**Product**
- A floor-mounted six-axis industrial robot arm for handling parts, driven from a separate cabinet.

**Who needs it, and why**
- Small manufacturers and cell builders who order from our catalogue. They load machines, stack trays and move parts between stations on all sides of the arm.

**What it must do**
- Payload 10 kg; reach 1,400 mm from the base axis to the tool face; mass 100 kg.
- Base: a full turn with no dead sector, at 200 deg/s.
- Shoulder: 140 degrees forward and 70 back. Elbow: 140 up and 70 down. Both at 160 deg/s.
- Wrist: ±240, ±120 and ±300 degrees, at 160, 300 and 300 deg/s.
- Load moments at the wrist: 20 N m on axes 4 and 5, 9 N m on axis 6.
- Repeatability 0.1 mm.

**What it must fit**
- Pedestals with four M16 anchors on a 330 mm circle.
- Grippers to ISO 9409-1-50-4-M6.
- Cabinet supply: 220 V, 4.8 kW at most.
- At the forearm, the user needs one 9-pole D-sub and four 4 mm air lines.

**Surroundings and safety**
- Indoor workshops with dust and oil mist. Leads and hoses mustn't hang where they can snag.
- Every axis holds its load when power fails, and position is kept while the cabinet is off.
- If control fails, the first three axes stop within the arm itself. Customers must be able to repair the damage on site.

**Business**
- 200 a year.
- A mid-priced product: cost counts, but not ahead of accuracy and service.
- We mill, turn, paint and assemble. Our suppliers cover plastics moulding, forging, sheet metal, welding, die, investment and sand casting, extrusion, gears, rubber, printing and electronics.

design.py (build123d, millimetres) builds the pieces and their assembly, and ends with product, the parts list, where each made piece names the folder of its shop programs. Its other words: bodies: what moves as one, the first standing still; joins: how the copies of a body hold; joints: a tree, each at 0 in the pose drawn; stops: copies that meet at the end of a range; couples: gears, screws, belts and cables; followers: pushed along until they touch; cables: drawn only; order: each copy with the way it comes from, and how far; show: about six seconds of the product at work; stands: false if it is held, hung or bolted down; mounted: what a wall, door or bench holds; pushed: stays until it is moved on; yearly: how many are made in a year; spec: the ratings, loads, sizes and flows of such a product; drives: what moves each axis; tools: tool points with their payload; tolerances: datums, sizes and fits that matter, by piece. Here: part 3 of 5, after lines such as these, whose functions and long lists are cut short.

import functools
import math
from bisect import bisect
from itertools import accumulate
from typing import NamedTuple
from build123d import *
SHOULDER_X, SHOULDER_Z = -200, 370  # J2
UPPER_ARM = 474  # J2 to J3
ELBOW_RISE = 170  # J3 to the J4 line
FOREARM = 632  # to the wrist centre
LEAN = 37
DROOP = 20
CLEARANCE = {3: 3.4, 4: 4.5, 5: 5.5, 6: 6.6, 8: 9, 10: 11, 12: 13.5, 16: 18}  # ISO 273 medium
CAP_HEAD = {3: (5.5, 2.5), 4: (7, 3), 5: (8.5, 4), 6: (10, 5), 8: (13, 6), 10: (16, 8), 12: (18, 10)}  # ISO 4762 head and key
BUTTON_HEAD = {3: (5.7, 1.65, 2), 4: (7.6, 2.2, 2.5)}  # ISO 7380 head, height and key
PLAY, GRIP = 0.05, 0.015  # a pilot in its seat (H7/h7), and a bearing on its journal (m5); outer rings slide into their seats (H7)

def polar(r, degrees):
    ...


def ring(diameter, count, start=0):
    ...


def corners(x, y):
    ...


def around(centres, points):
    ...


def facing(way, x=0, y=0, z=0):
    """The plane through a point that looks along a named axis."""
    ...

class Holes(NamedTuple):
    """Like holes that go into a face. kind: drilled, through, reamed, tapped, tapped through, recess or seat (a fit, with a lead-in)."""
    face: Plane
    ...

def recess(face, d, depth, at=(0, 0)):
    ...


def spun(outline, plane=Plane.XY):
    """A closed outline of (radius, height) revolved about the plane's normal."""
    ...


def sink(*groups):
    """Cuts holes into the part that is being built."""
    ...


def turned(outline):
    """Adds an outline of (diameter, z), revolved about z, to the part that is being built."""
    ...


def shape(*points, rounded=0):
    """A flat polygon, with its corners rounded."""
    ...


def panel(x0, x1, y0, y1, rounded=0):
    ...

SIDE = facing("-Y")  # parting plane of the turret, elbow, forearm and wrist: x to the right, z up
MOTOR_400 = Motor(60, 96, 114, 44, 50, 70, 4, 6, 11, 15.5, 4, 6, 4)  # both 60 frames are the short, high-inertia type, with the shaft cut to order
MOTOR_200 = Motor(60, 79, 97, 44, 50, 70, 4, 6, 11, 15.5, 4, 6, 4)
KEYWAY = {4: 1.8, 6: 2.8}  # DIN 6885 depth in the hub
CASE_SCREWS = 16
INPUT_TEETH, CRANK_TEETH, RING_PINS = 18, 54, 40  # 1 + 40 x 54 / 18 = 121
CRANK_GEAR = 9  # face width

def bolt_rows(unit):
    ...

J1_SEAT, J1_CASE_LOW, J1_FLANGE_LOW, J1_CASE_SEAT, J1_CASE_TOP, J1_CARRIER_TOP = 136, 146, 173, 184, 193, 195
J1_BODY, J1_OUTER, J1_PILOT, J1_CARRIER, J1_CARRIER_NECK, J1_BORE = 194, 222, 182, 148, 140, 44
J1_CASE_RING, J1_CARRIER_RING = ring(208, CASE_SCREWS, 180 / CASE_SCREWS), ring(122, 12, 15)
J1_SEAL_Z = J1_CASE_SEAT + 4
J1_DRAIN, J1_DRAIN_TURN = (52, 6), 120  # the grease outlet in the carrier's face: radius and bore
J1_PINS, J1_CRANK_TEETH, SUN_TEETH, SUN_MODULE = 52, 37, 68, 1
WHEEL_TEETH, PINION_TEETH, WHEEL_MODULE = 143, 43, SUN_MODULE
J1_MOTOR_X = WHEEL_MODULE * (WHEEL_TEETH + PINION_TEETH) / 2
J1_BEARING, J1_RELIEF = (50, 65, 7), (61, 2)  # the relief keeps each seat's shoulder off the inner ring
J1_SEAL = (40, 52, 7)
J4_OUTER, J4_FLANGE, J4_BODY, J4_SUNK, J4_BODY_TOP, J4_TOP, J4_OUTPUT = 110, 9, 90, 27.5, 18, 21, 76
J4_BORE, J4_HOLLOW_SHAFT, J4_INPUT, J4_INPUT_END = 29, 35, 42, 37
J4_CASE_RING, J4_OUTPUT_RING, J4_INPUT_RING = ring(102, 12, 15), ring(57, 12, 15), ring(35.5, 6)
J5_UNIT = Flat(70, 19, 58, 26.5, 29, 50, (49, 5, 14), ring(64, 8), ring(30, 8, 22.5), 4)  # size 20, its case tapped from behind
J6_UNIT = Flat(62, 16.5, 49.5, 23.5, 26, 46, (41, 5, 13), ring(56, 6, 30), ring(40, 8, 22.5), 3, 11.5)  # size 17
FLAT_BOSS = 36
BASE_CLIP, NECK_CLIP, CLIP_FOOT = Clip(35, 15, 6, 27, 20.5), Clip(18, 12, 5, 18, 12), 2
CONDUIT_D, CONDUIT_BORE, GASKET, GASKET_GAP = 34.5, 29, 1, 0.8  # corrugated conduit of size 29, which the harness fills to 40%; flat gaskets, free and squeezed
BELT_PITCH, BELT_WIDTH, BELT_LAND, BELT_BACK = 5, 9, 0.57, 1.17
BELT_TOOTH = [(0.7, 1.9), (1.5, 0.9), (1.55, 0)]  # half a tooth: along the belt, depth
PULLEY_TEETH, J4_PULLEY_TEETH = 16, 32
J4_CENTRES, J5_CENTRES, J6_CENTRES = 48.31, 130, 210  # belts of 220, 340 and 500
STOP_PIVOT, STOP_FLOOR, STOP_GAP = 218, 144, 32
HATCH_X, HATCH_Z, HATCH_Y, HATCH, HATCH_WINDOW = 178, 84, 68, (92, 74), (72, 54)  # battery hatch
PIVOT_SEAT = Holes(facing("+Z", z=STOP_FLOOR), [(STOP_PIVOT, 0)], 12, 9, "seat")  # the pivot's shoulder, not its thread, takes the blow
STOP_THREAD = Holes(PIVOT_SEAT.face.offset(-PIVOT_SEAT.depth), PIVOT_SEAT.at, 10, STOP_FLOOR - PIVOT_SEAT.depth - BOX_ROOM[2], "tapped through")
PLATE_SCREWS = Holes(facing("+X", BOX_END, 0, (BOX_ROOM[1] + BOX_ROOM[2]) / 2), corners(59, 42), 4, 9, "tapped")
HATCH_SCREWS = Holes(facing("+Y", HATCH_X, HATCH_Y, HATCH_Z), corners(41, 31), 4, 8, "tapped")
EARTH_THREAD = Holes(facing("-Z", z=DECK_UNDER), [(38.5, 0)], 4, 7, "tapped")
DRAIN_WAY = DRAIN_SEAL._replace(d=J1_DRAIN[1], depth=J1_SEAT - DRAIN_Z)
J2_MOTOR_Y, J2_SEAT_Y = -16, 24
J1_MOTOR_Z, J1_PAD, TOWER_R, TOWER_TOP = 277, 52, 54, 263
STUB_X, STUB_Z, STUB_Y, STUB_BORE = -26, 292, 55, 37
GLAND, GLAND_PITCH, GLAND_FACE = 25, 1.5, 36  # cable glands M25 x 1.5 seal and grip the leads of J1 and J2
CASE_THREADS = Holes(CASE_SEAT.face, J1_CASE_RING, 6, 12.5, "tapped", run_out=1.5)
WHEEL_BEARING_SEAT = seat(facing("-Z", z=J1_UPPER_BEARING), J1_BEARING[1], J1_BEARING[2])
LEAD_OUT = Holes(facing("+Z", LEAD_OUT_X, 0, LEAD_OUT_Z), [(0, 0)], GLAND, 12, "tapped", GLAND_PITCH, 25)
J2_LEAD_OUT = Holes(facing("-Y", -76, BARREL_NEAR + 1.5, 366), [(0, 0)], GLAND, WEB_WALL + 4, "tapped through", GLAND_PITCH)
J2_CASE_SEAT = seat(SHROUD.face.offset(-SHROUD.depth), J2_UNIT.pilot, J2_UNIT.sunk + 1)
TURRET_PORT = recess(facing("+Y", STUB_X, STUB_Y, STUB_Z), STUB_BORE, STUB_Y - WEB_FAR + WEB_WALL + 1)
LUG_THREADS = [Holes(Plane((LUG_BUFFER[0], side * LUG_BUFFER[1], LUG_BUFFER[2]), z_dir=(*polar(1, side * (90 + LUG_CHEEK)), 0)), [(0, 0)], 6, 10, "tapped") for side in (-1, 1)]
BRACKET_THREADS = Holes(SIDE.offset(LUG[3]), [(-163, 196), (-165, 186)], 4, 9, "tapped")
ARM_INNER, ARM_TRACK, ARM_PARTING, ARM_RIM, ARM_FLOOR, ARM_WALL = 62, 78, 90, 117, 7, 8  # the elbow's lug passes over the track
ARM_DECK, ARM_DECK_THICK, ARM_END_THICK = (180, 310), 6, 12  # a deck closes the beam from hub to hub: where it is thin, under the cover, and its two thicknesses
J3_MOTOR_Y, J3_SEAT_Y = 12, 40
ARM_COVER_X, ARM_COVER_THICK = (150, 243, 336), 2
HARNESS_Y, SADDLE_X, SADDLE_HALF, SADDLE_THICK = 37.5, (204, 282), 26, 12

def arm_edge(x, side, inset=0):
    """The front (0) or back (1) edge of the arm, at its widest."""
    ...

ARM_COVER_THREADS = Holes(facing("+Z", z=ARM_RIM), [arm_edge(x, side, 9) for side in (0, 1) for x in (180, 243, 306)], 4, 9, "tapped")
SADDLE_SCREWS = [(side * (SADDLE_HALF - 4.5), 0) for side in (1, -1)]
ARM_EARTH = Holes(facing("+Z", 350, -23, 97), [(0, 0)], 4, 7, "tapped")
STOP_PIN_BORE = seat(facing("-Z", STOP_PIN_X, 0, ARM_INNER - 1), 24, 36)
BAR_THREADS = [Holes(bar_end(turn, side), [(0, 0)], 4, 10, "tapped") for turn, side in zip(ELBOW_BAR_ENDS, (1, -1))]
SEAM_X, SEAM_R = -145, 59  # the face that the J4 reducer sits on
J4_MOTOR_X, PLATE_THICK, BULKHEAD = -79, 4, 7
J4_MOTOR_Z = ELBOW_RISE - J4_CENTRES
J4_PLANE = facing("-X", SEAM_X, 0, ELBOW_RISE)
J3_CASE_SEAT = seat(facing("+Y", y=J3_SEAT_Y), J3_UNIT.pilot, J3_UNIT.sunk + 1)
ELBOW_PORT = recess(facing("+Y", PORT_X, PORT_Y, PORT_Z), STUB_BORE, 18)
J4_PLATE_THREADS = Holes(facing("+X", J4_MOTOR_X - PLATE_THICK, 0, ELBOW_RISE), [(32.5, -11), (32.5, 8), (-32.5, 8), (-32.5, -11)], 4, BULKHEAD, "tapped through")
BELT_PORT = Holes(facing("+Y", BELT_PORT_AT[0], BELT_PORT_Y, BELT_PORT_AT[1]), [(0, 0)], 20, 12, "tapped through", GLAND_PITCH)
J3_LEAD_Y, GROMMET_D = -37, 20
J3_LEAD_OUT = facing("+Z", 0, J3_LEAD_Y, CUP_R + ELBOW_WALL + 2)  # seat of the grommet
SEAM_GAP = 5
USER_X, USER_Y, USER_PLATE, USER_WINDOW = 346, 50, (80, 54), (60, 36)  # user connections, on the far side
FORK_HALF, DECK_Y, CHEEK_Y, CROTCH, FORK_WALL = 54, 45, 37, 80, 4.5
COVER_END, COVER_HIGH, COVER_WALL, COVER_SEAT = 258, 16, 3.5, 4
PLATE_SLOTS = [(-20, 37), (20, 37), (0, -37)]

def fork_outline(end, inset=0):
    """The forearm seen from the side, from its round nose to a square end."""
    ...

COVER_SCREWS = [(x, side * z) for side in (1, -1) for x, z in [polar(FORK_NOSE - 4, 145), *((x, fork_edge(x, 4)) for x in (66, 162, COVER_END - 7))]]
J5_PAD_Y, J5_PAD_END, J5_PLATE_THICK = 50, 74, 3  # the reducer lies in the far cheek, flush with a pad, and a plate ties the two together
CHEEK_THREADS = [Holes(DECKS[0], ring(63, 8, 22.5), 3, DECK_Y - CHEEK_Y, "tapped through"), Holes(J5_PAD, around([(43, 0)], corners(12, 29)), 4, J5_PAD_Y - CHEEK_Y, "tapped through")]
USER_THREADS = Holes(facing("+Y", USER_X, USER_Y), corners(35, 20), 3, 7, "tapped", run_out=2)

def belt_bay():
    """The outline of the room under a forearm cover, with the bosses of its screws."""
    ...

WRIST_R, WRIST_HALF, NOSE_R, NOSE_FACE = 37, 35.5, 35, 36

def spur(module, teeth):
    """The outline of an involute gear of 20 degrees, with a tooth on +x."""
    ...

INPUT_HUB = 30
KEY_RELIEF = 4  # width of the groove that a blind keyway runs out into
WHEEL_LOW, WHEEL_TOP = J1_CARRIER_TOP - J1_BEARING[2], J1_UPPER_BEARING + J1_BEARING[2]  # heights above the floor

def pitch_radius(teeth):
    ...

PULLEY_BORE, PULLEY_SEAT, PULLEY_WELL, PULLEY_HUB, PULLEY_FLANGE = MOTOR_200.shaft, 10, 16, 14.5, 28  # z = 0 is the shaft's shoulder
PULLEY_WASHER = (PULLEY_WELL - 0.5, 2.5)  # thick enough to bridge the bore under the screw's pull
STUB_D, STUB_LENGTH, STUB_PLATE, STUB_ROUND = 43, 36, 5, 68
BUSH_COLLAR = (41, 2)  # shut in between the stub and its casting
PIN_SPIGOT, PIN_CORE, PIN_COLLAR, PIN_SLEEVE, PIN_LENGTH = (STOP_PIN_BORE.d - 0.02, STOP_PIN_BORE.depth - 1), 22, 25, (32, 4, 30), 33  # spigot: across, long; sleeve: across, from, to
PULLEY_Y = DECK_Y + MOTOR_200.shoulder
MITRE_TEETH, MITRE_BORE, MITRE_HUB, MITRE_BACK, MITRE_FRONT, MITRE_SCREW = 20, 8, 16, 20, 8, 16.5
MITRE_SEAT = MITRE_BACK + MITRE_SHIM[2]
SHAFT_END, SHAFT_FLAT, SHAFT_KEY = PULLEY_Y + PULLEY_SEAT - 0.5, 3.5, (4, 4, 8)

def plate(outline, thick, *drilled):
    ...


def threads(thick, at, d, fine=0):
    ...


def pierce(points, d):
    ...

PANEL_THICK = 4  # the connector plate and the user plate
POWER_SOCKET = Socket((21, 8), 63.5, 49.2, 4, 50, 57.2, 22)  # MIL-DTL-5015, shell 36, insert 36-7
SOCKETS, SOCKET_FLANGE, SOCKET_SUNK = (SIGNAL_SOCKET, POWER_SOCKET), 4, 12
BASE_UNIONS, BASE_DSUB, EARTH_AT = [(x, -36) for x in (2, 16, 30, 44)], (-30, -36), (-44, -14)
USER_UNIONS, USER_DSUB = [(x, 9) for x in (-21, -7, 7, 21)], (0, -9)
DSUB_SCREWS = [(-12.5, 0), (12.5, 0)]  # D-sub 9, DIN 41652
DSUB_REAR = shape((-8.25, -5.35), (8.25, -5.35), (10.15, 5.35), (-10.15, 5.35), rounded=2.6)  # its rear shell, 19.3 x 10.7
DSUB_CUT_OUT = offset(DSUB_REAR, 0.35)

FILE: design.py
CONNECTOR_PLATE_HOLES = [*(threads(PANEL_THICK, around([s.at], s.holes), s.screw) for s in SOCKETS), threads(PANEL_THICK, around([BASE_DSUB], DSUB_SCREWS), 3),
                         threads(PANEL_THICK, BASE_UNIONS, 10, 1), threads(PANEL_THICK, [EARTH_AT], 4), Holes(facing("+Z", z=PANEL_THICK), PLATE_SCREWS.at, CLEARANCE[4], PANEL_THICK)]
USER_PLATE_HOLES = [threads(PANEL_THICK, around([USER_DSUB], DSUB_SCREWS), 3), threads(PANEL_THICK, USER_UNIONS, 10, 1)]


def connector_plate_outline():
    with BuildSketch() as flat:
        RectangleRounded(127, 106, 4)
        for socket in SOCKETS:
            pierce([socket.at], socket.rear + 0.6)
        with Locations(BASE_DSUB):
            add(DSUB_CUT_OUT, mode=Mode.SUBTRACT)
    return flat.sketch


def make_connector_plate():
    return plate(connector_plate_outline(), PANEL_THICK, *CONNECTOR_PLATE_HOLES)


def user_plate_outline():
    with BuildSketch() as flat:
        RectangleRounded(*USER_PLATE, 4)
        pierce(USER_THREADS.at, CLEARANCE[3])
        with Locations(USER_DSUB):
            add(DSUB_CUT_OUT, mode=Mode.SUBTRACT)
    return flat.sketch


def make_user_plate():
    return plate(user_plate_outline(), PANEL_THICK, *USER_PLATE_HOLES)


def user_gasket_outline():
    with BuildSketch() as flat:
        RectangleRounded(*USER_PLATE, 4)
        RectangleRounded(*USER_WINDOW, 5.5, mode=Mode.SUBTRACT)
        pierce(USER_THREADS.at, CLEARANCE[3])
    return flat.sketch


def make_user_gasket():
    return plate(user_gasket_outline(), GASKET)


def forearm_gasket_outline():
    with BuildSketch() as flat:
        add(fork_outline(COVER_END, 0.3))
        add(belt_bay(), mode=Mode.SUBTRACT)
        pierce(COVER_SCREWS, CLEARANCE[3])
    return flat.sketch


def make_forearm_gasket():
    return plate(forearm_gasket_outline(), GASKET)


HATCH_THICK, BOARD, BOARD_CORNER, BOARD_THICK, BOARD_HOLES, STANDOFF = 2, (68, 50), 4, 1.6, corners(30, 21), (4.2, 8)
OUTLETS_AT = [(x, 17) for x in range(-20, 21, 8)]
HOLDER_PEGS = [(-23.25, -1), (23.23, -13)]  # cell holder Keystone 2460
STANDOFF_HOLES = Holes(facing("+Z", z=HATCH_THICK), BOARD_HOLES, STANDOFF[0], HATCH_THICK)


def hatch_outline():
    with BuildSketch() as flat:
        RectangleRounded(*HATCH, 4)
        pierce(HATCH_SCREWS.at, CLEARANCE[4])
    return flat.sketch


def make_battery_hatch():
    return plate(hatch_outline(), HATCH_THICK, STANDOFF_HOLES)


def make_battery_board():
    with BuildSketch() as flat:
        RectangleRounded(*BOARD, BOARD_CORNER)
        pierce(BOARD_HOLES, 3.2)
        pierce(HOLDER_PEGS, 2.64)
    return plate(flat.sketch, BOARD_THICK)


def arm_cover_outline():
    front, back = [[arm_edge(x, side, 4) for x in ARM_COVER_X] for side in (0, 1)]
    with BuildSketch() as flat:
        with BuildLine():
            ThreePointArc(*front)
            ThreePointArc(front[2], (ARM_COVER_X[2] - 9, HARNESS_Y), back[2])
            Line(back[2], back[0])
            ThreePointArc(back[0], (ARM_COVER_X[0] + 9, HARNESS_Y), front[0])
        make_face()
        fillet(flat.vertices(), 3)
        pierce(ARM_COVER_THREADS.at, CLEARANCE[4])
    return flat.sketch


def make_upper_arm_cover():
    return plate(arm_cover_outline(), ARM_COVER_THICK)


# A saddle squeezes the end of a conduit against the deck of the upper arm; y = 0 is the deck
SADDLE_LOW, SADDLE_SQUEEZE = 38, 0.4
SADDLE_THREADS = Holes(facing("+Y", z=SADDLE_THICK / 2), SADDLE_SCREWS, 4, 11, "tapped")


def saddle_outline():
    with BuildSketch() as flat:
        add(panel(-SADDLE_HALF, SADDLE_HALF, -SADDLE_LOW, 0))
        fillet(flat.vertices().group_by(Axis.Y)[0], 20)
        SlotOverall(2 * (CONDUIT_D - SADDLE_SQUEEZE), CONDUIT_D, rotation=90, mode=Mode.SUBTRACT)
    return flat.sketch


def make_conduit_saddle():
    return plate(saddle_outline(), SADDLE_THICK, SADDLE_THREADS)


MOTOR_PLATE_THREADS = threads(PLATE_THICK, ring(MOTOR_200.circle, 4, 45), 4)
TENSION = 3  # travel of the slots
KEYHOLE = (24, 20)  # in the plate of the J4 motor: seat of the bush, and the throat that the bundle goes in by


def wrist_motor_plate_outline():
    with BuildSketch() as flat:
        RectangleRounded(62, 86, 7)
        Circle(MOTOR_200.pilot / 2 + 0.15, mode=Mode.SUBTRACT)
        with Locations(*PLATE_SLOTS):
            SlotCenterToCenter(TENSION, CLEARANCE[4], mode=Mode.SUBTRACT)
    return flat.sketch


def make_wrist_motor_plate():
    return plate(wrist_motor_plate_outline(), PLATE_THICK, MOTOR_PLATE_THREADS)


J5_PLATE_HOLES = Holes(facing("+Z", z=J5_PLATE_THICK), J5_UNIT.case_ring, CLEARANCE[3], J5_PLATE_THICK)


def j5_plate_outline():
    r = J5_UNIT.outer / 2 + 2
    with BuildSketch() as flat:
        add(panel(-r, J5_PAD_END - 12, -r, r))
        fillet(flat.vertices().group_by(Axis.X)[-1], 6)
        fillet(flat.vertices().group_by(Axis.X)[0], r - 1)
        pierce([at for at in COVER_SCREWS if at[0] < 0], 10)  # round the bosses of the cover's screws
        pierce([(0, 0)], PULLEY_FLANGE + 2)
        pierce(CHEEK_THREADS[1].at, CLEARANCE[4])
    return flat.sketch


def make_j5_plate():
    return plate(j5_plate_outline(), J5_PLATE_THICK, J5_PLATE_HOLES)


def pulley_washer_outline():
    with BuildSketch() as flat:
        Circle(PULLEY_WASHER[0] / 2)
        pierce([(0, 0)], 4.3)
    return flat.sketch


def make_pulley_washer():
    return plate(pulley_washer_outline(), PULLEY_WASHER[1])


def j4_motor_plate_outline():
    top = J4_CENTRES + 16
    with BuildSketch() as flat:
        add(shape((-30, -30), (30, -30), (30, 19), (37.5, 28), (37.5, top), (-37.5, top), (-37.5, 28), (-30, 19), rounded=6))
        Circle(MOTOR_400.pilot / 2 + 0.15, mode=Mode.SUBTRACT)
        pierce([(0, J4_CENTRES)], KEYHOLE[0])
        add(panel(-KEYHOLE[1] / 2, KEYHOLE[1] / 2, J4_CENTRES, top + 1), mode=Mode.SUBTRACT)
        with Locations(*around([(0, J4_CENTRES)], J4_PLATE_THREADS.at)):
            SlotCenterToCenter(TENSION, CLEARANCE[4], rotation=90, mode=Mode.SUBTRACT)
    return flat.sketch


def make_j4_motor_plate():
    return plate(j4_motor_plate_outline(), PLATE_THICK, MOTOR_PLATE_THREADS)

# The turret's lug throws the swing stop over and then meets it, so that J1 turns a little more than half a turn each way.
# In a crash the swing stop is what gives, and is replaced: it bends round the corner of its pad at 21 kN, and takes up the 380 J of J1 at full load and speed within 31 degrees
SWING_LENGTH, SWING_WIDTH, SWING_HUB, SWING_THICK, SWING_PIN, SWING_ANGLE = 110, 20, 14, 20, (PIVOT_SEAT.d, 25), 35.45
PIVOT_HEAD, PIVOT_THREAD = (18, 8), 16  # ISO 7379
SWING_WELL = recess(facing("+Z", z=SWING_THICK), PIVOT_HEAD[0] + 1, SWING_THICK - SWING_PIN[1] + PIVOT_SEAT.depth + 0.5)
SWING_HOLE = Holes(SWING_WELL.face.offset(-SWING_WELL.depth), [(0, 0)], SWING_PIN[0], SWING_THICK - SWING_WELL.depth, "reamed")


def swing_stop_outline():
    with BuildSketch() as flat:
        Circle(SWING_HUB)
        with Locations((SWING_WIDTH / 4 - SWING_LENGTH / 2, 0)):
            SlotOverall(SWING_LENGTH + SWING_WIDTH / 2, SWING_WIDTH)
        fillet([v for v in flat.vertices() if abs(math.hypot(v.X, v.Y) - SWING_HUB) < 0.01 and v.X < 0], 10)
    return flat.sketch


def make_swing_stop():
    return plate(swing_stop_outline(), SWING_THICK, SWING_WELL, SWING_HOLE)


BRACKET_THICK = 6
BRACKET_HOLES = Holes(facing("+Z", z=BRACKET_THICK), [*BRACKET_THREADS.at, (-195, 242)], CLEARANCE[4], BRACKET_THICK)


def bracket_outline():
    with BuildSketch() as flat:
        with BuildLine():
            Polyline((-145, 239), (-138, 247), (-203, 247), (-169, 180), (-160, 180), (-153, 205), (-141, 207))
            ThreePointArc((-141, 207), (-151, 222), (-145, 239))
        make_face()
    return flat.sketch


def make_shoulder_bracket():
    return plate(bracket_outline(), BRACKET_THICK, BRACKET_HOLES)


# ---------------------------------------------------------------- bought: motors. z = 0 is the mounting face, the shaft points up and the sockets along +x, but the encoder socket of the 200 W motor along -x
def motor_parts(m):
    """Where the rotor's core lies and how thick it is, and where the stator's housing ends."""
    return -m.flange - 4, -round(0.6 * m.body) + 4, round(0.52 * m.frame), -round(0.6 * m.body)


def motor_section(m):
    """The square body, with a flute at each corner for the screws."""
    with BuildSketch() as flat:
        RectangleRounded(m.frame, m.frame, m.frame / 12)
        with PolarLocations(m.circle / 2 + 5, 4, 45):
            SlotCenterToCenter(10, CAP_HEAD[m.screw][0] + 3, mode=Mode.SUBTRACT)
        with PolarLocations(m.frame / 2, 4):
            with Locations((0, 0.22 * m.frame), (0, -0.22 * m.frame)):
                Rectangle(2, 2, mode=Mode.SUBTRACT)
    return flat.sketch


def socket_places(m):
    """The power socket and the encoder socket, each looking out of its face."""
    if m.frame > 60:
        return facing("+X", m.frame / 2, 0, -round(0.76 * m.body)), facing("+X", m.cap / 2, 0, 12 - m.length)
    if m is MOTOR_200:
        return facing("+X", m.cap / 2 + 5, 0, 9 - m.length), facing("-X", -m.cap / 2 - 5, 0, 9 - m.length)
    return facing("+X", m.frame / 2, 0, 24 - m.body), facing("+X", m.frame / 2, 0, 8 - m.body)


ROUND_SOCKETS = ((30, 12, 20), (18, 6, 12))  # power, encoder: square base, its height, thread
SOCKET_THREAD, SMALL_SOCKETS, SMALL_HIGH = 8, (12, 11), 3  # the small motors' sockets: the squares of power and encoder, and their height


def small_well(kind, play=0):
    """Power (0) is oblong with a cut corner and encoder (1) round with a flat, so that neither plug enters the other's socket."""
    with BuildSketch() as well:
        if kind:
            Circle(3.75 - play)
            add(panel(3 - play, 5, -5, 5), mode=Mode.SUBTRACT)
        else:
            Rectangle(8.5 - 2 * play, 6 - 2 * play)
            chamfer(well.vertices().sort_by_distance((5, 5))[0], 1.5)
    return well.sketch


def motor_housing(m):
    (top, low, core, end), pilot = motor_parts(m), m.pilot - PLAY
    with BuildPart() as housing:
        extrude(panel(-m.frame / 2, m.frame / 2, -m.frame / 2, m.frame / 2, m.frame / 11), -m.flange)
        extrude(motor_section(m), end)
        turned([(0, 0), (pilot, 0), (pilot, m.pilot_long - 0.5), (pilot - 1, m.pilot_long), (0, m.pilot_long)])
        sink(Holes(Plane.XY, ring(m.circle, 4, 45), CLEARANCE[m.screw], m.flange), recess(Plane.XY.offset(top + 1), 0.86 * m.frame, top + 1 - end),
             recess(Plane.XY.offset(m.pilot_long), m.shaft + 3.1, m.pilot_long - top))
        if m.frame > 60:  # the name plate
            extrude(facing("+X", m.frame / 2) * panel(-0.18 * m.frame, 0.18 * m.frame, end + 6, end + 36, 2), 0.6)
    return housing.part


def motor_stator(m):
    top, low, core, end = motor_parts(m)
    with BuildPart() as stator:
        turned([(core + 1, top), (0.86 * m.frame, top), (0.86 * m.frame, low), (core + 1, low)])
    return stator.part


def motor_brake(m):
    """The rear of the motor, with the spring brake."""
    end = motor_parts(m)[3]
    with BuildPart() as brake:
        extrude(Plane.XY.offset(end - 1) * motor_section(m), 1 - m.body - end)
        turned([(0, end), (0.9 * m.frame, end), (0.9 * m.frame, end - 1), (0, end - 1)])  # its spigot leaves a seam
        sink(recess(Plane.XY.offset(end), m.shaft + 3.1, m.body + end), recess(Plane.XY.offset((end - m.body) / 2 + 3), 0.6 * m.frame + 1, 6))
        if m.frame > 60:
            round_socket(socket_places(m)[0], *ROUND_SOCKETS[0])
            heads = Holes(facing("-Z", z=-m.body - 4), corners(*polar(m.cap / 2 + 8.5, 25)), 3, 2, "recess")  # of its tie bolts
            add([spun([(0, 0), (3, 0), (3.5, -0.5), (3.5, -4), (0, -4)], Plane(place)) for place in heads.places()])
            sink(heads)
        elif m is MOTOR_400:
            small_sockets(m, 1)
    return brake.part


def plug_turn(m, kind):
    """How a small motor's socket is keyed: the leads leave along the motor, but the encoder lead of J4 across it."""
    return 0 if m is MOTOR_400 and kind else 90


def small_sockets(m, foot):
    high = SMALL_HIGH
    for kind, (face, wide) in enumerate(zip(socket_places(m), SMALL_SOCKETS)):
        extrude(face.offset(-foot) * panel(0.5 - wide / 2, wide / 2 - 0.5, 0.5 - wide / 2, wide / 2 - 0.5, 1), high / 2 + foot)
        extrude(face.offset(high / 2) * panel(-wide / 2, wide / 2, -wide / 2, wide / 2, 1), high / 2)  # the lip that the plug's latches catch under
        extrude(Plane(face.location * Pos(0, 0, high) * Rot(0, 0, plug_turn(m, kind))) * small_well(kind), -high - 1, mode=Mode.SUBTRACT)


def round_socket(face, wide, high, thread):
    extrude(face.offset(-3) * panel(-wide / 2, wide / 2, -wide / 2, wide / 2, 3), high + 3)
    add(spun([(0, high), (thread / 2, high), (thread / 2, high + SOCKET_THREAD), (0, high + SOCKET_THREAD)], face))


def motor_encoder(m):
    with BuildPart() as cap:
        turned([(0, -m.body), (m.cap + 8, -m.body), (m.cap + 8, -m.body - 4), (m.cap, -m.body - 5), (m.cap, 2 - m.length), (m.cap - 4, -m.length), (0, -m.length)])
        sink(recess(Plane.XY.offset(-m.body), 0.6 * m.cap, 9))
        if m.frame > 60:
            round_socket(socket_places(m)[1], *ROUND_SOCKETS[1])
        elif m is MOTOR_200:
            small_sockets(m, 7)
    return cap.part


def motor_rotor(m):
    """Shaft with its key, magnet core, brake disc and encoder disc."""
    top, low, core, end = motor_parts(m)
    journal, disc = m.shaft + 3, (end - m.body) / 2
    with BuildPart() as rotor:
        turned([(0, m.reach), (m.shaft - 0.8, m.reach), (m.shaft - 0.02, m.reach - 0.4), (m.shaft - 0.02, m.shoulder), (journal, m.shoulder), (journal, top), (core, top), (core, low), (journal, low),
                (journal, disc + 2.8), (0.6 * m.frame, disc + 2.8), (0.6 * m.frame, disc - 2.8), (journal, disc - 2.8), (journal, -m.body - 3), (0.5 * m.cap, -m.body - 3), (0.5 * m.cap, -m.body - 6), (0, -m.body - 6)])
        drive_key(m.shaft, m.key, m.shoulder + 0.5, m.reach - (KEY_RELIEF + 1 if m.frame > 60 else 0.5))
        sink(end_thread(m))
    return rotor.part


def end_thread(m):
    return Holes(Plane.XY.offset(m.reach), [(0, 0)], m.end_thread, 2.5 * m.end_thread + 2, "recess")


def drive_key(shaft, key, low, high):
    with BuildSketch(facing("+X", shaft / 2 - 2, 0, (low + high) / 2)) as outline:
        SlotOverall(high - low, key - 0.02, rotation=90)
    extrude(outline.sketch, 2 + KEYWAY[key] - 0.3)


def round_plug(wide, high, thread):
    """A keyed, angled plug with a coupling nut; z = 0 is the foot of the socket's thread, and the cable leaves along +x."""
    top = thread + 5
    with BuildPart() as plug:
        turned([(thread, 0), (thread + 5, 0), (thread + 5, SOCKET_THREAD + 1), (thread + 1, SOCKET_THREAD + 2), (thread + 1, top - 1), (thread - 1, top), (0, top), (0, SOCKET_THREAD + 0.5), (thread, SOCKET_THREAD + 0.5)])
        add(spun([(0, 0), (0.28 * thread, 0), (0.28 * thread, thread / 2 + 6), (0, thread / 2 + 6)], facing("+X", 0, 0, plug_outlet(thread)[2])))
    return plug.part


def plug_outlet(thread):
    return thread / 2 + 6, 0, (SOCKET_THREAD + thread + 6.5) / 2


def small_plug(kind):
    """z = 0 is the top of the socket, and the cable leaves along +x."""
    wide, high = SMALL_SOCKETS[kind], SMALL_HIGH
    with BuildPart() as plug:
        extrude(panel(-wide / 2, wide / 2 + 2, -wide / 2, wide / 2, 1.5), 7)
        extrude(small_well(kind, PLAY), -high)
        latch = [(0, 7), (1.3, 7), (1.3, 0.2 - high), (0.2, 0.2 - high), (-0.4, -0.4 - high / 2), (-0.4, -PLAY - high / 2), (0.3, -PLAY - high / 2), (0.3, 5.5), (0, 5.5)]
        for side in (1, -1):
            extrude(facing("+X") * shape(*[(side * (wide / 2 + y), z) for y, z in latch]), 2, both=True)
    return plug.part


# ---------------------------------------------------------------- bought: reducers
SEAL_CORD, SEAL_GROOVE = 2, (1.6, 2.7)  # O-rings on the reducers' pilots: cord, depth and width of the groove


def grooved(d, z, deep=SEAL_GROOVE[0], wide=SEAL_GROOVE[1]):
    """The outline of an O-ring's groove in a pilot, from below."""
    return [(d - PLAY, z - wide / 2), (d - 2 * deep, z - wide / 2), (d - 2 * deep, z + wide / 2), (d - PLAY, z + wide / 2)]


def crank_places(unit):
    return ring(unit.module * (INPUT_TEETH + CRANK_TEETH), 2)


def cycloidal_case(u):
    with BuildPart() as case:
        turned([(u.carrier + 0.2, -u.sunk), (u.pilot - 2, -u.sunk), (u.pilot - PLAY, 1 - u.sunk), *grooved(u.pilot, -5), (u.pilot - PLAY, 0), (u.outer, 0), (u.outer, u.flange), (u.nose, u.flange),
                (u.nose, u.nose_top), (u.carrier + 0.2, u.nose_top), (u.carrier + 0.2, u.flange), (u.carrier + 8.2, u.flange), (u.carrier + 8.2, 0), (u.carrier + 0.2, 0)])
        sink(Holes(Plane.XY.offset(u.flange), ring(u.circle, CASE_SCREWS), CLEARANCE[u.screw], u.flange))
    return case.part


def carrier_threads(u):
    return Holes(Plane.XY.offset(u.top), bolt_rows(u), u.bolt, 2 * u.bolt, "recess")


def cycloidal_carrier(u):
    """The output carrier with its two cycloidal discs and main bearings, as one."""
    floor, pocket, clear = u.gears - 2, CRANK_GEAR + 5, u.module * (INPUT_TEETH + 2) + 2
    with BuildPart() as carrier:
        turned([(INPUT_HUB + 4, 2 - u.sunk), (u.carrier, 2 - u.sunk), (u.carrier, 0.1), (u.carrier + 8, 0.1), (u.carrier + 8, u.flange - 0.1), (u.carrier - PLAY, u.flange - 0.1), *grooved(u.carrier, u.top - 3.5),
                (u.carrier - PLAY, u.top - 0.7), (u.carrier - 1.4, u.top), (clear, u.top), (clear, 16), (INPUT_HUB + 4, 16)])
        sink(Holes(Plane.XY.offset(floor + pocket), crank_places(u), u.module * (CRANK_TEETH + 2) + 1, pocket, "recess"),
             Holes(Plane.XY.offset(floor), crank_places(u), 12.1, floor, "recess"), carrier_threads(u))
    return carrier.part


def crank(module, teeth, face, long):
    """A crank shaft with its spur gear; z = 0 is the gear's underside."""
    with BuildPart() as part:
        extrude(spur(module, teeth), face, dir=(0, 0, 1))
        turned([(0, 0), (16, 0), (16, -1.4), (12, -1.4), (12, -long), (0, -long)])
    return part.part


J1_CRANKS = ring(SUN_MODULE * (SUN_TEETH + J1_CRANK_TEETH), 2, 90)
J1_CARRIER_THREADS = Holes(facing("-Z", z=J1_SEAT), J1_CARRIER_RING, 8, 18, "recess")
J1_CASE_WELLS = Holes(facing("-Z", z=J1_FLANGE_LOW), J1_CASE_RING, 11, 6, "recess")


def make_j1_case():
    with BuildPart() as case:
        turned([(J1_CARRIER + 0.2, J1_CASE_LOW), (J1_BODY, J1_CASE_LOW), (J1_BODY, J1_FLANGE_LOW), (J1_OUTER, J1_FLANGE_LOW), (J1_OUTER, J1_CASE_SEAT), (J1_PILOT - PLAY, J1_CASE_SEAT),
                *grooved(J1_PILOT, J1_SEAL_Z), (J1_PILOT - PLAY, J1_CASE_TOP - 1), (J1_PILOT - 2, J1_CASE_TOP), (J1_CARRIER + 8, J1_CASE_TOP), (J1_CARRIER + 4, J1_CARRIER_TOP),
                (J1_CARRIER_NECK + 0.2, J1_CARRIER_TOP), (J1_CARRIER_NECK + 0.2, 180), (J1_CARRIER + 12.2, 180), (J1_CARRIER + 12.2, 158), (J1_CARRIER + 0.2, 158)])
        sink(J1_CASE_WELLS, J1_CASE_WELLS._replace(d=CLEARANCE[CASE_THREADS.d], depth=J1_CASE_SEAT - J1_FLANGE_LOW))
    return case.part


def make_j1_carrier():
    with BuildPart() as carrier:
        turned([(J1_BORE + 3, J1_SEAT), (J1_CARRIER - 1.4, J1_SEAT), (J1_CARRIER - PLAY, J1_SEAT + 0.7), (J1_CARRIER - PLAY, 158.1), (J1_CARRIER + 12, 158.1), (J1_CARRIER + 12, 179.9), (J1_CARRIER_NECK, 179.9),
                (J1_CARRIER_NECK, J1_CARRIER_TOP), (WHEEL_BEARING_SEAT.d, J1_CARRIER_TOP), (WHEEL_BEARING_SEAT.d, WHEEL_LOW), (J1_RELIEF[0], WHEEL_LOW), (J1_RELIEF[0], WHEEL_LOW - J1_RELIEF[1]),
                (J1_BORE, WHEEL_LOW - J1_RELIEF[1]), (J1_BORE, J1_SEAT + 3)])
        sink(J1_CARRIER_THREADS, Holes(Plane.XY.offset(J1_CARRIER_TOP), J1_CRANKS, 12.1, 36, "recess"), recess(Plane.XY.offset(J1_FLANGE_LOW), J1_DRAIN[1], J1_FLANGE_LOW - J1_SEAT, DRAIN_WAY.at[0]))
    return carrier.part


J4_OUTPUT_THREADS = Holes(Plane.XY.offset(J4_TOP), J4_OUTPUT_RING, 4, 10, "recess")
J4_INPUT_THREADS = Holes(facing("-Z", z=-J4_INPUT_END), J4_INPUT_RING, 3, 7, "recess")


def make_j4_case():
    with BuildPart() as case:
        turned([(J4_HOLLOW_SHAFT + 0.2, -J4_SUNK), (J4_BODY - 1.6, -J4_SUNK), (J4_BODY - PLAY, 0.8 - J4_SUNK), (J4_BODY - PLAY, 0), (J4_OUTER, 0), (J4_OUTER, J4_FLANGE), (J4_BODY, J4_FLANGE), (J4_BODY, J4_BODY_TOP),
                (J4_OUTPUT + 0.2, J4_BODY_TOP), (J4_OUTPUT + 0.2, 2), (J4_HOLLOW_SHAFT + 0.2, 2)])
        sink(Holes(Plane.XY.offset(J4_FLANGE), J4_CASE_RING, CLEARANCE[4], J4_FLANGE))
    return case.part


def make_j4_output():
    with BuildPart() as output:
        turned([(J4_HOLLOW_SHAFT + 0.2, 2.1), (J4_OUTPUT - PLAY, 2.1), (J4_OUTPUT - PLAY, J4_TOP - 0.4), (J4_OUTPUT - 0.8, J4_TOP), (J4_HOLLOW_SHAFT + 0.2, J4_TOP)])
        sink(J4_OUTPUT_THREADS)
    return output.part


def make_j4_input():
    with BuildPart() as shaft:
        turned([(J4_BORE, -J4_INPUT_END), (J4_INPUT - PLAY, -J4_INPUT_END), (J4_INPUT - PLAY, -J4_SUNK - 0.1), (J4_HOLLOW_SHAFT, -J4_SUNK - 0.1), (J4_HOLLOW_SHAFT, J4_TOP - 1), (J4_BORE, J4_TOP - 1)])
        sink(J4_INPUT_THREADS)
    return shaft.part


BOSS_SEAL_Z = -5  # O-ring 33 x 1.5 on the boss of J6
J5_CASE_THREADS, J6_CASE_HOLES = Holes(facing("-Z"), J5_UNIT.case_ring, 3, 8, "recess"), Holes(facing("-Z"), J6_UNIT.case_ring, CLEARANCE[3], J6_UNIT.long)


def flat_threads(u):
    return Holes(Plane.XY.offset(u.top), u.output_ring, u.screw, u.top - u.wave[2] - 4.5, "recess")


def flat_case(u, screws):
    wave, low, high = u.wave
    back = [(14.1, -u.boss), (FLAT_BOSS - 1, -u.boss), (FLAT_BOSS - PLAY, 0.5 - u.boss), *grooved(FLAT_BOSS, BOSS_SEAL_Z, 1.2, 2), (FLAT_BOSS - PLAY, 0)] if u.boss else [(14.1, 0)]
    with BuildPart() as case:
        turned([*back, (u.outer - 1, 0), (u.outer - 0.02, 0.5), (u.outer - 0.02, u.long - 0.5), (u.outer - 1, u.long), (u.nose, u.long), (u.nose, u.nose_top - 0.5), (u.nose - 1, u.nose_top),
                (u.output + 0.2, u.nose_top), (u.output + 0.2, high + 2), (wave + 2.4, high + 2), (wave + 2.4, low - 0.1), (14.1, low - 0.1)])
        sink(screws)
    return case.part


def flat_output(u):
    """The flexspline with its output flange and crossed roller bearing."""
    wave, low, high = u.wave
    with BuildPart() as output:
        turned([(0, u.top), (u.output - 0.8, u.top), (u.output - PLAY, u.top - 0.4), (u.output - PLAY, high + 2.1), (wave + 2.2, high + 2.1), (wave + 2.2, low), (wave + 0.2, low), (wave + 0.2, high + 3), (0, high + 3)])
        sink(flat_threads(u))
    return output.part


def wave_generator(u, d, end, shoulder):
    """The outline of the wave generator on its input shaft."""
    wave, low, high = u.wave
    return [(0, end), (d - 0.8, end), (d - 0.02, end + 0.4), (d - 0.02, shoulder), (14, shoulder), (14, low), (wave, low), (wave, high), (0, high)]


J5_SHAFT_END = J5_PAD_Y - SHAFT_END
J5_INPUT_THREAD = Holes(facing("-Z", z=J5_SHAFT_END), [(0, 0)], 4, 12, "recess")


def make_j5_input():
    shoulder = J5_PAD_Y - PULLEY_Y
    with BuildPart() as shaft:
        turned(wave_generator(J5_UNIT, PULLEY_BORE, J5_SHAFT_END, shoulder))
        drive_key(PULLEY_BORE, 4, J5_SHAFT_END + 0.5, shoulder - 0.5)
        sink(J5_INPUT_THREAD)
    return shaft.part


def make_j6_input():
    with BuildPart() as shaft:
        turned(wave_generator(J6_UNIT, MITRE_BORE, MITRE_FRONT - NOSE_FACE, MITRE_SEAT - NOSE_FACE))
        extrude(facing("+X", SHAFT_FLAT, 0, MITRE_SCREW - NOSE_FACE) * panel(-5, 5, -2, 2), 2, mode=Mode.SUBTRACT)
    return shaft.part


# ---------------------------------------------------------------- bought: standard parts
MITRE_THREAD = Holes(facing("+X", MITRE_HUB / 2, 0, MITRE_SCREW), [(0, 0)], 3, (MITRE_HUB - MITRE_BORE) / 2 + 0.5, "recess")


def make_mitre_gear():
    """Module 1; the cone's apex is the origin, and a tooth lies on +x."""
    heel = lambda h, across=0, scale=1: (scale * (MITRE_TEETH / 2 + h * math.sqrt(0.5)), scale * across, scale * (MITRE_TEETH / 2 - h * math.sqrt(0.5)))
    flank = [(-1.5, 0.9), (-0.5, 0.85), (0.3, 0.6), (1, 0.28)]  # height over the pitch cone, half thickness
    tooth = Solid.make_loft([Wire.make_polygon([heel(h, t, s) for h, t in flank + [(h, -t) for h, t in flank[::-1]]]) for s in (0.72, 1)], ruled=True)
    (toe_r, _, toe_z), (root_r, _, root_z) = heel(-1.25, 0, 0.72), heel(-1.25)
    with BuildPart() as gear:
        turned([(MITRE_BORE, MITRE_FRONT + 0.5), (2 * toe_r - 1.4, MITRE_FRONT + 0.5), (2 * toe_r, toe_z), (2 * root_r, root_z), (MITRE_HUB, root_z + 1.1), (MITRE_HUB, MITRE_BACK), (MITRE_BORE, MITRE_BACK)])
        add([tooth.rotate(Axis.Z, 360 * k / MITRE_TEETH) for k in range(MITRE_TEETH)])
        sink(MITRE_THREAD)
    return gear.part


def belt_point(driven, centres, s, h):
    """The point that lies s along a belt, clockwise from where it leaves the top of the driven pulley, and h outside its pitch line. The motor lies on +x."""
    r1, r2 = pitch_radius(driven), pitch_radius(PULLEY_TEETH)
    a = math.asin((r1 - r2) / centres)
    run, wrap = centres * math.cos(a), r2 * (math.pi - 2 * a)
    if s < run:
        return (r1 + h) * math.sin(a) + s * math.cos(a), (r1 + h) * math.cos(a) - s * math.sin(a)
    if s < run + wrap:
        t = math.pi / 2 - a - (s - run) / r2
        return centres + (r2 + h) * math.cos(t), (r2 + h) * math.sin(t)
    if s < 2 * run + wrap:
        s -= run + wrap
        return centres + (r2 + h) * math.sin(a) - s * math.cos(a), -(r2 + h) * math.cos(a) - s * math.sin(a)
    t = a - math.pi / 2 - (s - 2 * run - wrap) / r1
    return (r1 + h) * math.cos(t), (r1 + h) * math.sin(t)


def belt_teeth(driven, centres):
    """How many teeth the belt has, and where along it the first one lies: one stands on the far side of each pulley."""
    r1, r2 = pitch_radius(driven), pitch_radius(PULLEY_TEETH)
    a = math.asin((r1 - r2) / centres)
    half = centres * math.cos(a) + r2 * (math.pi / 2 - a)
    return round(2 * (half + r1 * (math.pi / 2 + a)) / BELT_PITCH), half % BELT_PITCH


def timing_belt(driven, centres):
    count, first = belt_teeth(driven, centres)
    tooth = [(-u, depth) for u, depth in BELT_TOOTH[::-1]] + BELT_TOOTH
    inside = [belt_point(driven, centres, (first + k * BELT_PITCH + u) % (count * BELT_PITCH), -BELT_LAND - depth) for k in range(count) for u, depth in tooth]
    r1, r2 = pitch_radius(driven) + BELT_BACK, pitch_radius(PULLEY_TEETH) + BELT_BACK
    turn = 90 - math.degrees(math.asin((r1 - r2) / centres))
    (x1, y1), (x2, y2) = polar(r1, turn), polar(r2, turn)
    with BuildLine() as back:
        Line((x1, y1), (centres + x2, y2))
        ThreePointArc((centres + x2, y2), (centres + r2, 0), (centres + x2, -y2))
        Line((centres + x2, -y2), (x1, -y1))
        ThreePointArc((x1, -y1), (-r1, 0), (x1, y1))
    with BuildPart() as belt:
        extrude(Pos(0, 0, -BELT_WIDTH / 2) * Face(back.wire(), [Wire.make_polygon(inside)]), BELT_WIDTH, dir=(0, 0, 1))
    return belt.part


def revolved(outline):
    with BuildPart() as part:
        turned(outline)
    return part.part


def headed(outline, top, key, deep):
    """A turned screw with a hexagon socket."""
    with BuildPart() as screw:
        turned(outline)
        with BuildSketch(Plane.XY.offset(top)):
            RegularPolygon(key / 2, 6, major_radius=False)
        extrude(amount=-deep, mode=Mode.SUBTRACT)
    return screw.part


def shank(m, length):
    return [(0, -length), (m - 0.8, -length), (m, 0.4 - length), (m, 0)]


@functools.cache
def cap_screw(m, length):
    head, key = CAP_HEAD[m]
    return headed([*shank(m, length), (head, 0), (head, 0.9 * m), (head - 0.2 * m, m), (0, m)], m, key, 0.55 * m)


@functools.cache
def button_screw(m, length):
    head, high, key = BUTTON_HEAD[m]
    return headed([*shank(m, length), (head, 0), (head, 0.15 * high), (0.8 * head, 0.65 * high), (0.5 * head, high), (0, high)], high, key, 0.6 * high)


@functools.cache
def set_screw(m, length):
    return headed([*shank(m, length), (0, 0)], 0, m / 2, 0.4 * m)


def make_pivot_screw():
    d, long, m, (head, high) = SWING_PIN[0] - 0.04, SWING_PIN[1], STOP_THREAD.d, PIVOT_HEAD
    return headed([*shank(m, long + PIVOT_THREAD)[:-1], (m, -long), (d, -long), (d, 0), (head, 0), (head, high - 1), (head - 1.5, high), (0, high)], high, 6, 5)


def plain_ring(bore, outer, wide):
    return revolved([(bore, 0), (outer, 0), (outer, wide), (bore, wide)])


def bearing_rings(bore, outer, wide):
    """Inner ring, and outer ring with the balls."""
    race, land, edge = bore + 0.32 * (outer - bore), outer - 0.32 * (outer - bore), 0.25
    return (revolved([(bore + 2 * edge, 0), (race, 0), (race, wide), (bore + 2 * edge, wide), (bore, wide - edge), (bore, edge)]),
            revolved([(race + 0.1, 0.3), (race + 0.1, wide - 0.3), (land, wide - 0.3), (land, wide), (outer - 2 * edge, wide), (outer, wide - edge), (outer, edge), (outer - 2 * edge, 0), (land, 0), (land, 0.3)]))


def o_ring(bore, cord):
    with BuildPart() as seal:
        Torus((bore + cord) / 2, cord / 2)
    return seal.part


def make_tube_seal():
    bore, outer, wide = J1_SEAL
    return revolved([(outer + 0.3, 0), (outer + 0.3, wide), (bore + 1, wide), (bore - 0.3, 2.5), (bore + 2, 1), (bore + 4, 1), (bore + 4, wide - 2), (outer - 3, wide - 2), (outer - 3, 0)])


def make_seam_seal():
    """Drawn free: it is stretched over the reducer's flange, and its thin, greased lip lies lightly on the neck."""
    bore, outer, body, lip = J4_OUTER - 0.6, 2 * SEAM_R - 1, 2.4, SEAM_GAP + 0.7
    return revolved([(bore, 0), (outer, 0), (outer, body), (bore + 2.6, body), (outer - 0.4, lip - 0.5), (outer - 1.4, lip), (bore + 1, body + 0.5), (bore, body)])


ENCODER_LEAD, AIR_LINE, POWER_LEADS = 5, 4, (8, 8, 7, 5.5, 5.5, 5.5, 3, 3, 3)  # power: of the six motors, and three to earth
LEAD_WAYS, GLAND_HIGH, GLAND_THREAD = (-3.2, 4.7), 26, 8  # of a motor's power and encoder lead, through a gland or grommet


def lead_ways(top, depth, power):
    return [recess(Plane.XY.offset(top), d, depth, (x, 0)) for d, x in zip((power, ENCODER_LEAD), LEAD_WAYS)]


def make_cable_gland():
    """Its dome nut squeezes a rubber insert with a hole for each lead; z = 0 is its shoulder."""
    with BuildPart() as gland:
        turned([*shank(GLAND, GLAND_THREAD), (GLAND + 1, 0), (GLAND + 1, GLAND_HIGH - 5), (GLAND - 6, GLAND_HIGH), (0, GLAND_HIGH)])
        with BuildSketch(Plane.XY, Plane.XY.offset(11)):
            RegularPolygon(14.5, 6, major_radius=False)
        extrude(amount=6)
        sink(*lead_ways(GLAND_HIGH, GLAND_HIGH + GLAND_THREAD, POWER_LEADS[0]), recess(facing("-Z", z=-GLAND_THREAD), GLAND - 6, GLAND_THREAD + 12))
    return gland.part


def make_grommet():
    """It closes round the two leads of J3."""
    d = GROMMET_D
    with BuildPart() as grommet:
        turned([(0, -8), (d - 1, -8), (d + 1.2, -5.5), (d, -5.5), (d, -4), (d + 1.2, -2), (d, -2), (d, 0), (d + 6, 0), (d + 4, 2.5), (0, 2.5)])
        sink(*lead_ways(2.5, 10.5, POWER_LEADS[2]))
    return grommet.part


def make_sleeve_bush():
    """Slit; it grips the wrapped bundle behind the cable sleeve, in the keyhole of the motor plate; z = 0 is the back of that plate."""
    d, bore = KEYHOLE[0], NECK_CLIP.d
    return revolved([(bore + 1, -PLATE_THICK - 1.5), (d, -PLATE_THICK - 1.5), (d + 2, -PLATE_THICK), (d + 0.6, -PLATE_THICK), (d + 0.6, 0), (d + 5, 0), (d + 5, 3), (d - 1, 10), (bore, 10), (bore, -PLATE_THICK)])


CONDUIT_SEAT, BUSH_SUNK, BUSH_GRIP, BUSH_RIBS = 10, 10, 24, (14, 18, 22, 26, 30)


def make_conduit_bush():
    """It grips the wrapped harness. Its ribs lie in the conduit's corrugations, and the stub keeps it shut on them; z = 0 is the foot of the stub."""
    (collar, thick), tight = BUSH_COLLAR, STUB_BORE + 0.6
    ribs = [(CONDUIT_D - deep, z + way) for z in BUSH_RIBS[::-1] for deep, way in ((0, 0.9), (2, 0.5), (2, -0.5), (0, -0.9))]
    return revolved([(BUSH_GRIP + 4, -BUSH_SUNK), (STUB_BORE - 2, -BUSH_SUNK), (STUB_BORE - 0.2, 2 - BUSH_SUNK), (STUB_BORE - 0.2, 0), (collar - 0.2, 0), (collar - 0.2, thick), (tight, thick),
                     (tight, STUB_LENGTH - 1), (CONDUIT_D, STUB_LENGTH - 1), *ribs, (CONDUIT_D, CONDUIT_SEAT), (CONDUIT_BORE, CONDUIT_SEAT), (BUSH_GRIP, CONDUIT_SEAT - 6), (BUSH_GRIP, 3 - BUSH_SUNK)])


POWER_WAYS = ring(30, len(POWER_LEADS))


def make_socket_boot():
    """It is stretched over the back of the power socket and closes round each lead, so that no finger reaches a contact; z = 0 is that back."""
    rear, sleeve, thick = POWER_SOCKET.rear, SOCKET_SUNK - PANEL_THICK - 1, 12
    with BuildPart() as boot:
        turned([(0, 0), (rear - 0.6, 0), (rear - 0.6, sleeve), (rear + 5, sleeve), (rear + 5, -thick / 2), (rear - 4, -thick), (0, -thick)])
        sink(*[recess(Plane.XY, d, thick, way) for d, way in zip(POWER_LEADS, POWER_WAYS)])
    return boot.part


def make_stop_sleeve():
    outer, low, high = PIN_SLEEVE
    return revolved([(PIN_CORE - 0.4, low), (outer, low), (outer, high), (PIN_CORE - 0.4, high)])


def make_grease_plug():
    return headed([*shank(8, 8), (0, 0)], 0, 4, 4)


PORT_PLUG_THREAD = 6


def make_port_plug():
    return headed([*shank(BELT_PORT.d, PORT_PLUG_THREAD), (BELT_PORT.d + 4, 0), (BELT_PORT.d + 4, 2), (BELT_PORT.d + 1, 3), (0, 3)], 3, 8, 5)


LUG_RUBBER, ELBOW_RUBBER = (20, 8, 6, 8), (15, 8, 4, 8)


def buffer(d, high, m, stud):
    """A buffer on a threaded stud; z = 0 is its foot."""
    return revolved([*shank(m, stud), (d, 0), (d, high - 1.5), (d - 3, high), (0, high)])


def make_shaft_key():
    with BuildPart() as key:
        with BuildSketch():
            SlotOverall(SHAFT_KEY[2], SHAFT_KEY[0], rotation=90)
        extrude(amount=SHAFT_KEY[1])
    return key.part


def p_clip(size):
    """z = 0 is its foot, the origin its screw, and the cables run along x."""
    with BuildPart() as clip:
        with BuildSketch(facing("+X")):
            with Locations((size.aside, size.high)):
                Circle(size.high)
            Polygon((-size.wide / 2, 0), (size.aside, 0), (size.aside, CLIP_FOOT), (-size.wide / 2, CLIP_FOOT), align=None)
            with Locations((size.aside, size.high)):
                Circle(size.d / 2, mode=Mode.SUBTRACT)
        extrude(amount=size.wide / 2, both=True)
        sink(Holes(Plane.XY.offset(CLIP_FOOT), [(0, 0)], CLEARANCE[size.screw], CLIP_FOOT))
    return clip.part


def panel_socket(size):
    half, well = size.flange / 2, size.shell - 6
    with BuildPart() as socket:
        extrude(panel(-half, half, -half, half, 4), SOCKET_FLANGE)
        turned([(0, -SOCKET_SUNK), (size.rear, -SOCKET_SUNK), (size.rear, 0), (size.shell, 0), (size.shell, size.long), (well, size.long), (well, 5), (0, 5)])
        extrude(Plane.XY.offset(5) * panel(-1.5, 1.5, well / 2 - 2, well / 2 + 1), size.long - 6)  # key
        sink(Holes(Plane.XY.offset(SOCKET_FLANGE), size.holes, CLEARANCE[size.screw], SOCKET_FLANGE))
    return socket.part


def make_dsub():
    with BuildPart() as socket:
        extrude(panel(-15.5, 15.5, -6.2, 6.2, 1), 1)
        extrude(shape((-7.5, -4), (7.5, -4), (8.8, 4), (-8.8, 4), rounded=2), 7)
        extrude(DSUB_REAR, -8)
        sink(Holes(Plane.XY.offset(1), DSUB_SCREWS, 3.2, 1))
    return socket.part


def make_jack_post():
    """It holds a D-sub on its plate, and takes a jack screw of the plug, 4-40 UNC."""
    with BuildPart() as post:
        with BuildSketch():
            RegularPolygon(2.4, 6, major_radius=False, rotation=30)
        extrude(amount=4.8)
        turned([*shank(3, 5), (0, 0)])
        sink(recess(Plane.XY.offset(4.8), 2.85, 4))
    return post.part


TAG_THICK, TAG_MOUTH = 0.8, (18.3, 0, 2.45)
LOCK_WASHER = (4.3, 8, 0.5)  # DIN 6798 A


def make_earth_tag():
    long, _, r = TAG_MOUTH
    with BuildPart() as tag:
        Cylinder(4.25, TAG_THICK, align=(Align.CENTER, Align.CENTER, Align.MIN))
        extrude(panel(0, 8, -1.7, 1.7), TAG_THICK)
        add(spun([(0, 7), (r, 7), (r, long), (0, long)], facing("+X", z=r)))
        sink(Holes(Plane.XY.offset(TAG_THICK), [(0, 0)], 4.3, TAG_THICK))
    return tag.part


UNION_THREAD = 11


def make_air_union():
    with BuildPart() as union:
        with BuildSketch():
            RegularPolygon(6, 6, major_radius=False, rotation=30)
        extrude(amount=5)
        turned([(0, -UNION_THREAD), (10, -UNION_THREAD), (10, 0), (9, 5), (9, 10), (0, 10)])
        sink(recess(Plane.XY.offset(10), 4, 10 + UNION_THREAD))
    return union.part


BREAK_NAMES, BREAK_WAYS, BREAK_LONG = ("Wrist power", "Wrist encoder", "User"), (14, 16, 10), 26  # each has its own number of ways, so that none can be swapped


def in_line_connector(ways):
    """Plug and socket, latched together, with two rows of contacts; the leads run along z."""
    half = 0.75 * ways + 0.5
    with BuildPart() as connector:
        extrude(panel(-half, half, -3.7, 3.7, 1), BREAK_LONG - 9)
        extrude(Plane.XY.offset(BREAK_LONG - 9) * panel(0.5 - half, half - 0.5, -3.3, 3.3, 0.5), 9)
        extrude(facing("+X") * shape((3, BREAK_LONG - 6), (3, BREAK_LONG - 15), (4.6, BREAK_LONG - 15), (5.2, BREAK_LONG - 2), (4.2, BREAK_LONG - 2)), 2, both=True)  # latch
    return connector.part


TUBE_SUNK = 11  # a tube goes so far into a union, up to its stop


def make_tube_union():
    half = [(2.5, TUBE_SUNK), (AIR_LINE, TUBE_SUNK), (AIR_LINE, 0), (6.5, 0), (6.5, 2), (8.4, 2), (8.4, 10), (7, 11)]
    return revolved([*half, *[(d, BREAK_LONG - z) for d, z in half[::-1]]])


# ---------------------------------------------------------------- where the links and drives stand
ALONG_ARM = Vector(math.sin(math.radians(LEAN)), 0, math.cos(math.radians(LEAN)))
J2_AT = Vector(SHOULDER_X, 0, SHOULDER_Z)
J3_AT = J2_AT + ALONG_ARM * UPPER_ARM
WRIST_AT = J3_AT + Vector(-FOREARM, 0, ELBOW_RISE)
ARM = Plane(J2_AT, x_dir=ALONG_ARM, z_dir=(0, 1, 0)).location
ELBOW, FORE = Pos(J3_AT), Pos(WRIST_AT)
WRIST = FORE * Rot(0, -DROOP, 0)
NOSE, FORE_SIDE, WRIST_SIDE = WRIST * facing("-X").location, FORE * SIDE.location, WRIST * SIDE.location
FLIP = Rot(180, 0, 0)


def spin(degrees):
    return Rot(0, 0, degrees)


def mounted(origin, shaft, sockets):
    return Plane(origin, x_dir=sockets, z_dir=shaft).location


J1_MOTOR = mounted((J1_MOTOR_X, 0, J1_MOTOR_Z), (0, 0, -1), (0, -1, 0))
J2_MOTOR = mounted((SHOULDER_X, J2_MOTOR_Y, SHOULDER_Z), (0, 1, 0), (1, 0, 0))
J3_MOTOR = ELBOW * mounted((0, J3_MOTOR_Y, 0), (0, 1, 0), (0, 0, -1))
J4_MOTOR = ELBOW * mounted((J4_MOTOR_X, 0, J4_MOTOR_Z), (-1, 0, 0), (0, 0, 1))
J5_MOTOR = FORE * mounted((J5_CENTRES, DECK_Y, 0), (0, 1, 0), (0, 0, 1))

J6_MOTOR = FORE * mounted((J6_CENTRES, -DECK_Y, 0), (0, -1, 0), (0, 0, 1))
J1_ROTOR = J1_MOTOR * spin(90 + 180 / PINION_TEETH)  # each gear is turned into mesh
J2_ROTOR = ARM * Pos(0, 0, J2_MOTOR_Y)
J3_ROTOR = ARM * Pos(UPPER_ARM, 0, J3_MOTOR_Y)
J2_CASE, J3_CASE = J2_CASE_SEAT.face.location, ELBOW * J3_CASE_SEAT.face.location
J2_CARRIER, J3_CARRIER = ARM * Pos(0, 0, J2_SEAT_Y), ARM * Pos(UPPER_ARM, 0, J3_SEAT_Y)
J4_CASE = ELBOW * J4_PLANE.location
J4_WHEEL = J4_CASE * J4_INPUT_THREADS.face.location
J5_BACK = facing("-Y", y=J5_PAD_Y).location
J5_WHEEL, J6_WHEEL = FORE * facing("+Y", y=PULLEY_Y).location, FORE_SIDE * Pos(0, 0, PULLEY_Y)
J6_CASE = NOSE * Pos(0, 0, NOSE_FACE)
J6_MESH = spin(180 / MITRE_TEETH + DROOP)
MITRES = [FORE_SIDE, NOSE * J6_MESH]
MOTOR_WHEELS = [motor * Pos(0, 0, MOTOR_200.shoulder) for motor in (J4_MOTOR, J5_MOTOR, J6_MOTOR)]
KEYED_WHEELS = [*MOTOR_WHEELS, J5_WHEEL, J6_WHEEL]
CAPS = [ARM * Pos(x, 0, ARM_RIM) for x in (0, UPPER_ARM)]
CONNECTORS, USER_PANEL, HATCH_AT = PLATE_SCREWS.face.location, FORE * USER_THREADS.face.offset(GASKET_GAP).location, HATCH_SCREWS.face.location
BOARD_AT = HATCH_AT * Pos(0, 0, HATCH_THICK - STANDOFF[1]) * FLIP
EARTH_TAGS = [CONNECTORS * Pos(*EARTH_AT) * FLIP, *EARTH_THREAD.places(), ARM * ARM_EARTH.face.location * spin(180)]
STUBS = [TURRET_PORT.face.location, ELBOW * ELBOW_PORT.face.location]
GLANDS, GROMMET_AT = [LEAD_OUT.face.location * spin(90), J2_LEAD_OUT.face.location * spin(-140)], ELBOW * J3_LEAD_OUT.location
SLEEVE_BUSH_AT = ELBOW * J4_PLATE_THREADS.face.offset(PLATE_THICK).location
BREAK_X, BREAK_PLACES = -39, [(-12, 176), (-6, 186), (8, 176), *[(y, 166) for y in (-16.5, -7.5, 1.5, 10.5)]]  # the plug break in the elbow: its front, and y, z of the connectors and the unions
BREAK_AT = [ELBOW * facing("+X", BREAK_X, y, z).location for y, z in BREAK_PLACES]
STOP_PIN_AT = ARM * STOP_PIN_BORE.face.location
SADDLES = [ARM * facing("+X", x - SADDLE_THICK / 2, HARNESS_Y, ARM_RIM - ARM_DECK_THICK).location for x in SADDLE_X]
LUG_BUFFERS, ELBOW_BUFFERS = [holes.face.location for holes in LUG_THREADS], [ARM * holes.face.location for holes in BAR_THREADS]
LARGE_MOTORS = (J1_MOTOR, J2_MOTOR)
SWING_AT = Pos(STOP_PIVOT, 0, STOP_FLOOR + 0.05)


def on(frame, points, z=0):
    return [frame * Pos(x, y, z) for x, y in points]


def at(frame, holes, lift=0):
    return [frame * place for place in holes.places(lift)]


def cranks(frame, points, teeth, z):
    """Each crank gear turns a gap to the gear in their middle."""
    return [frame * Pos(x, y, z) * spin(math.degrees(math.atan2(y, x)) + 180 + 180 / teeth) for x, y in points]
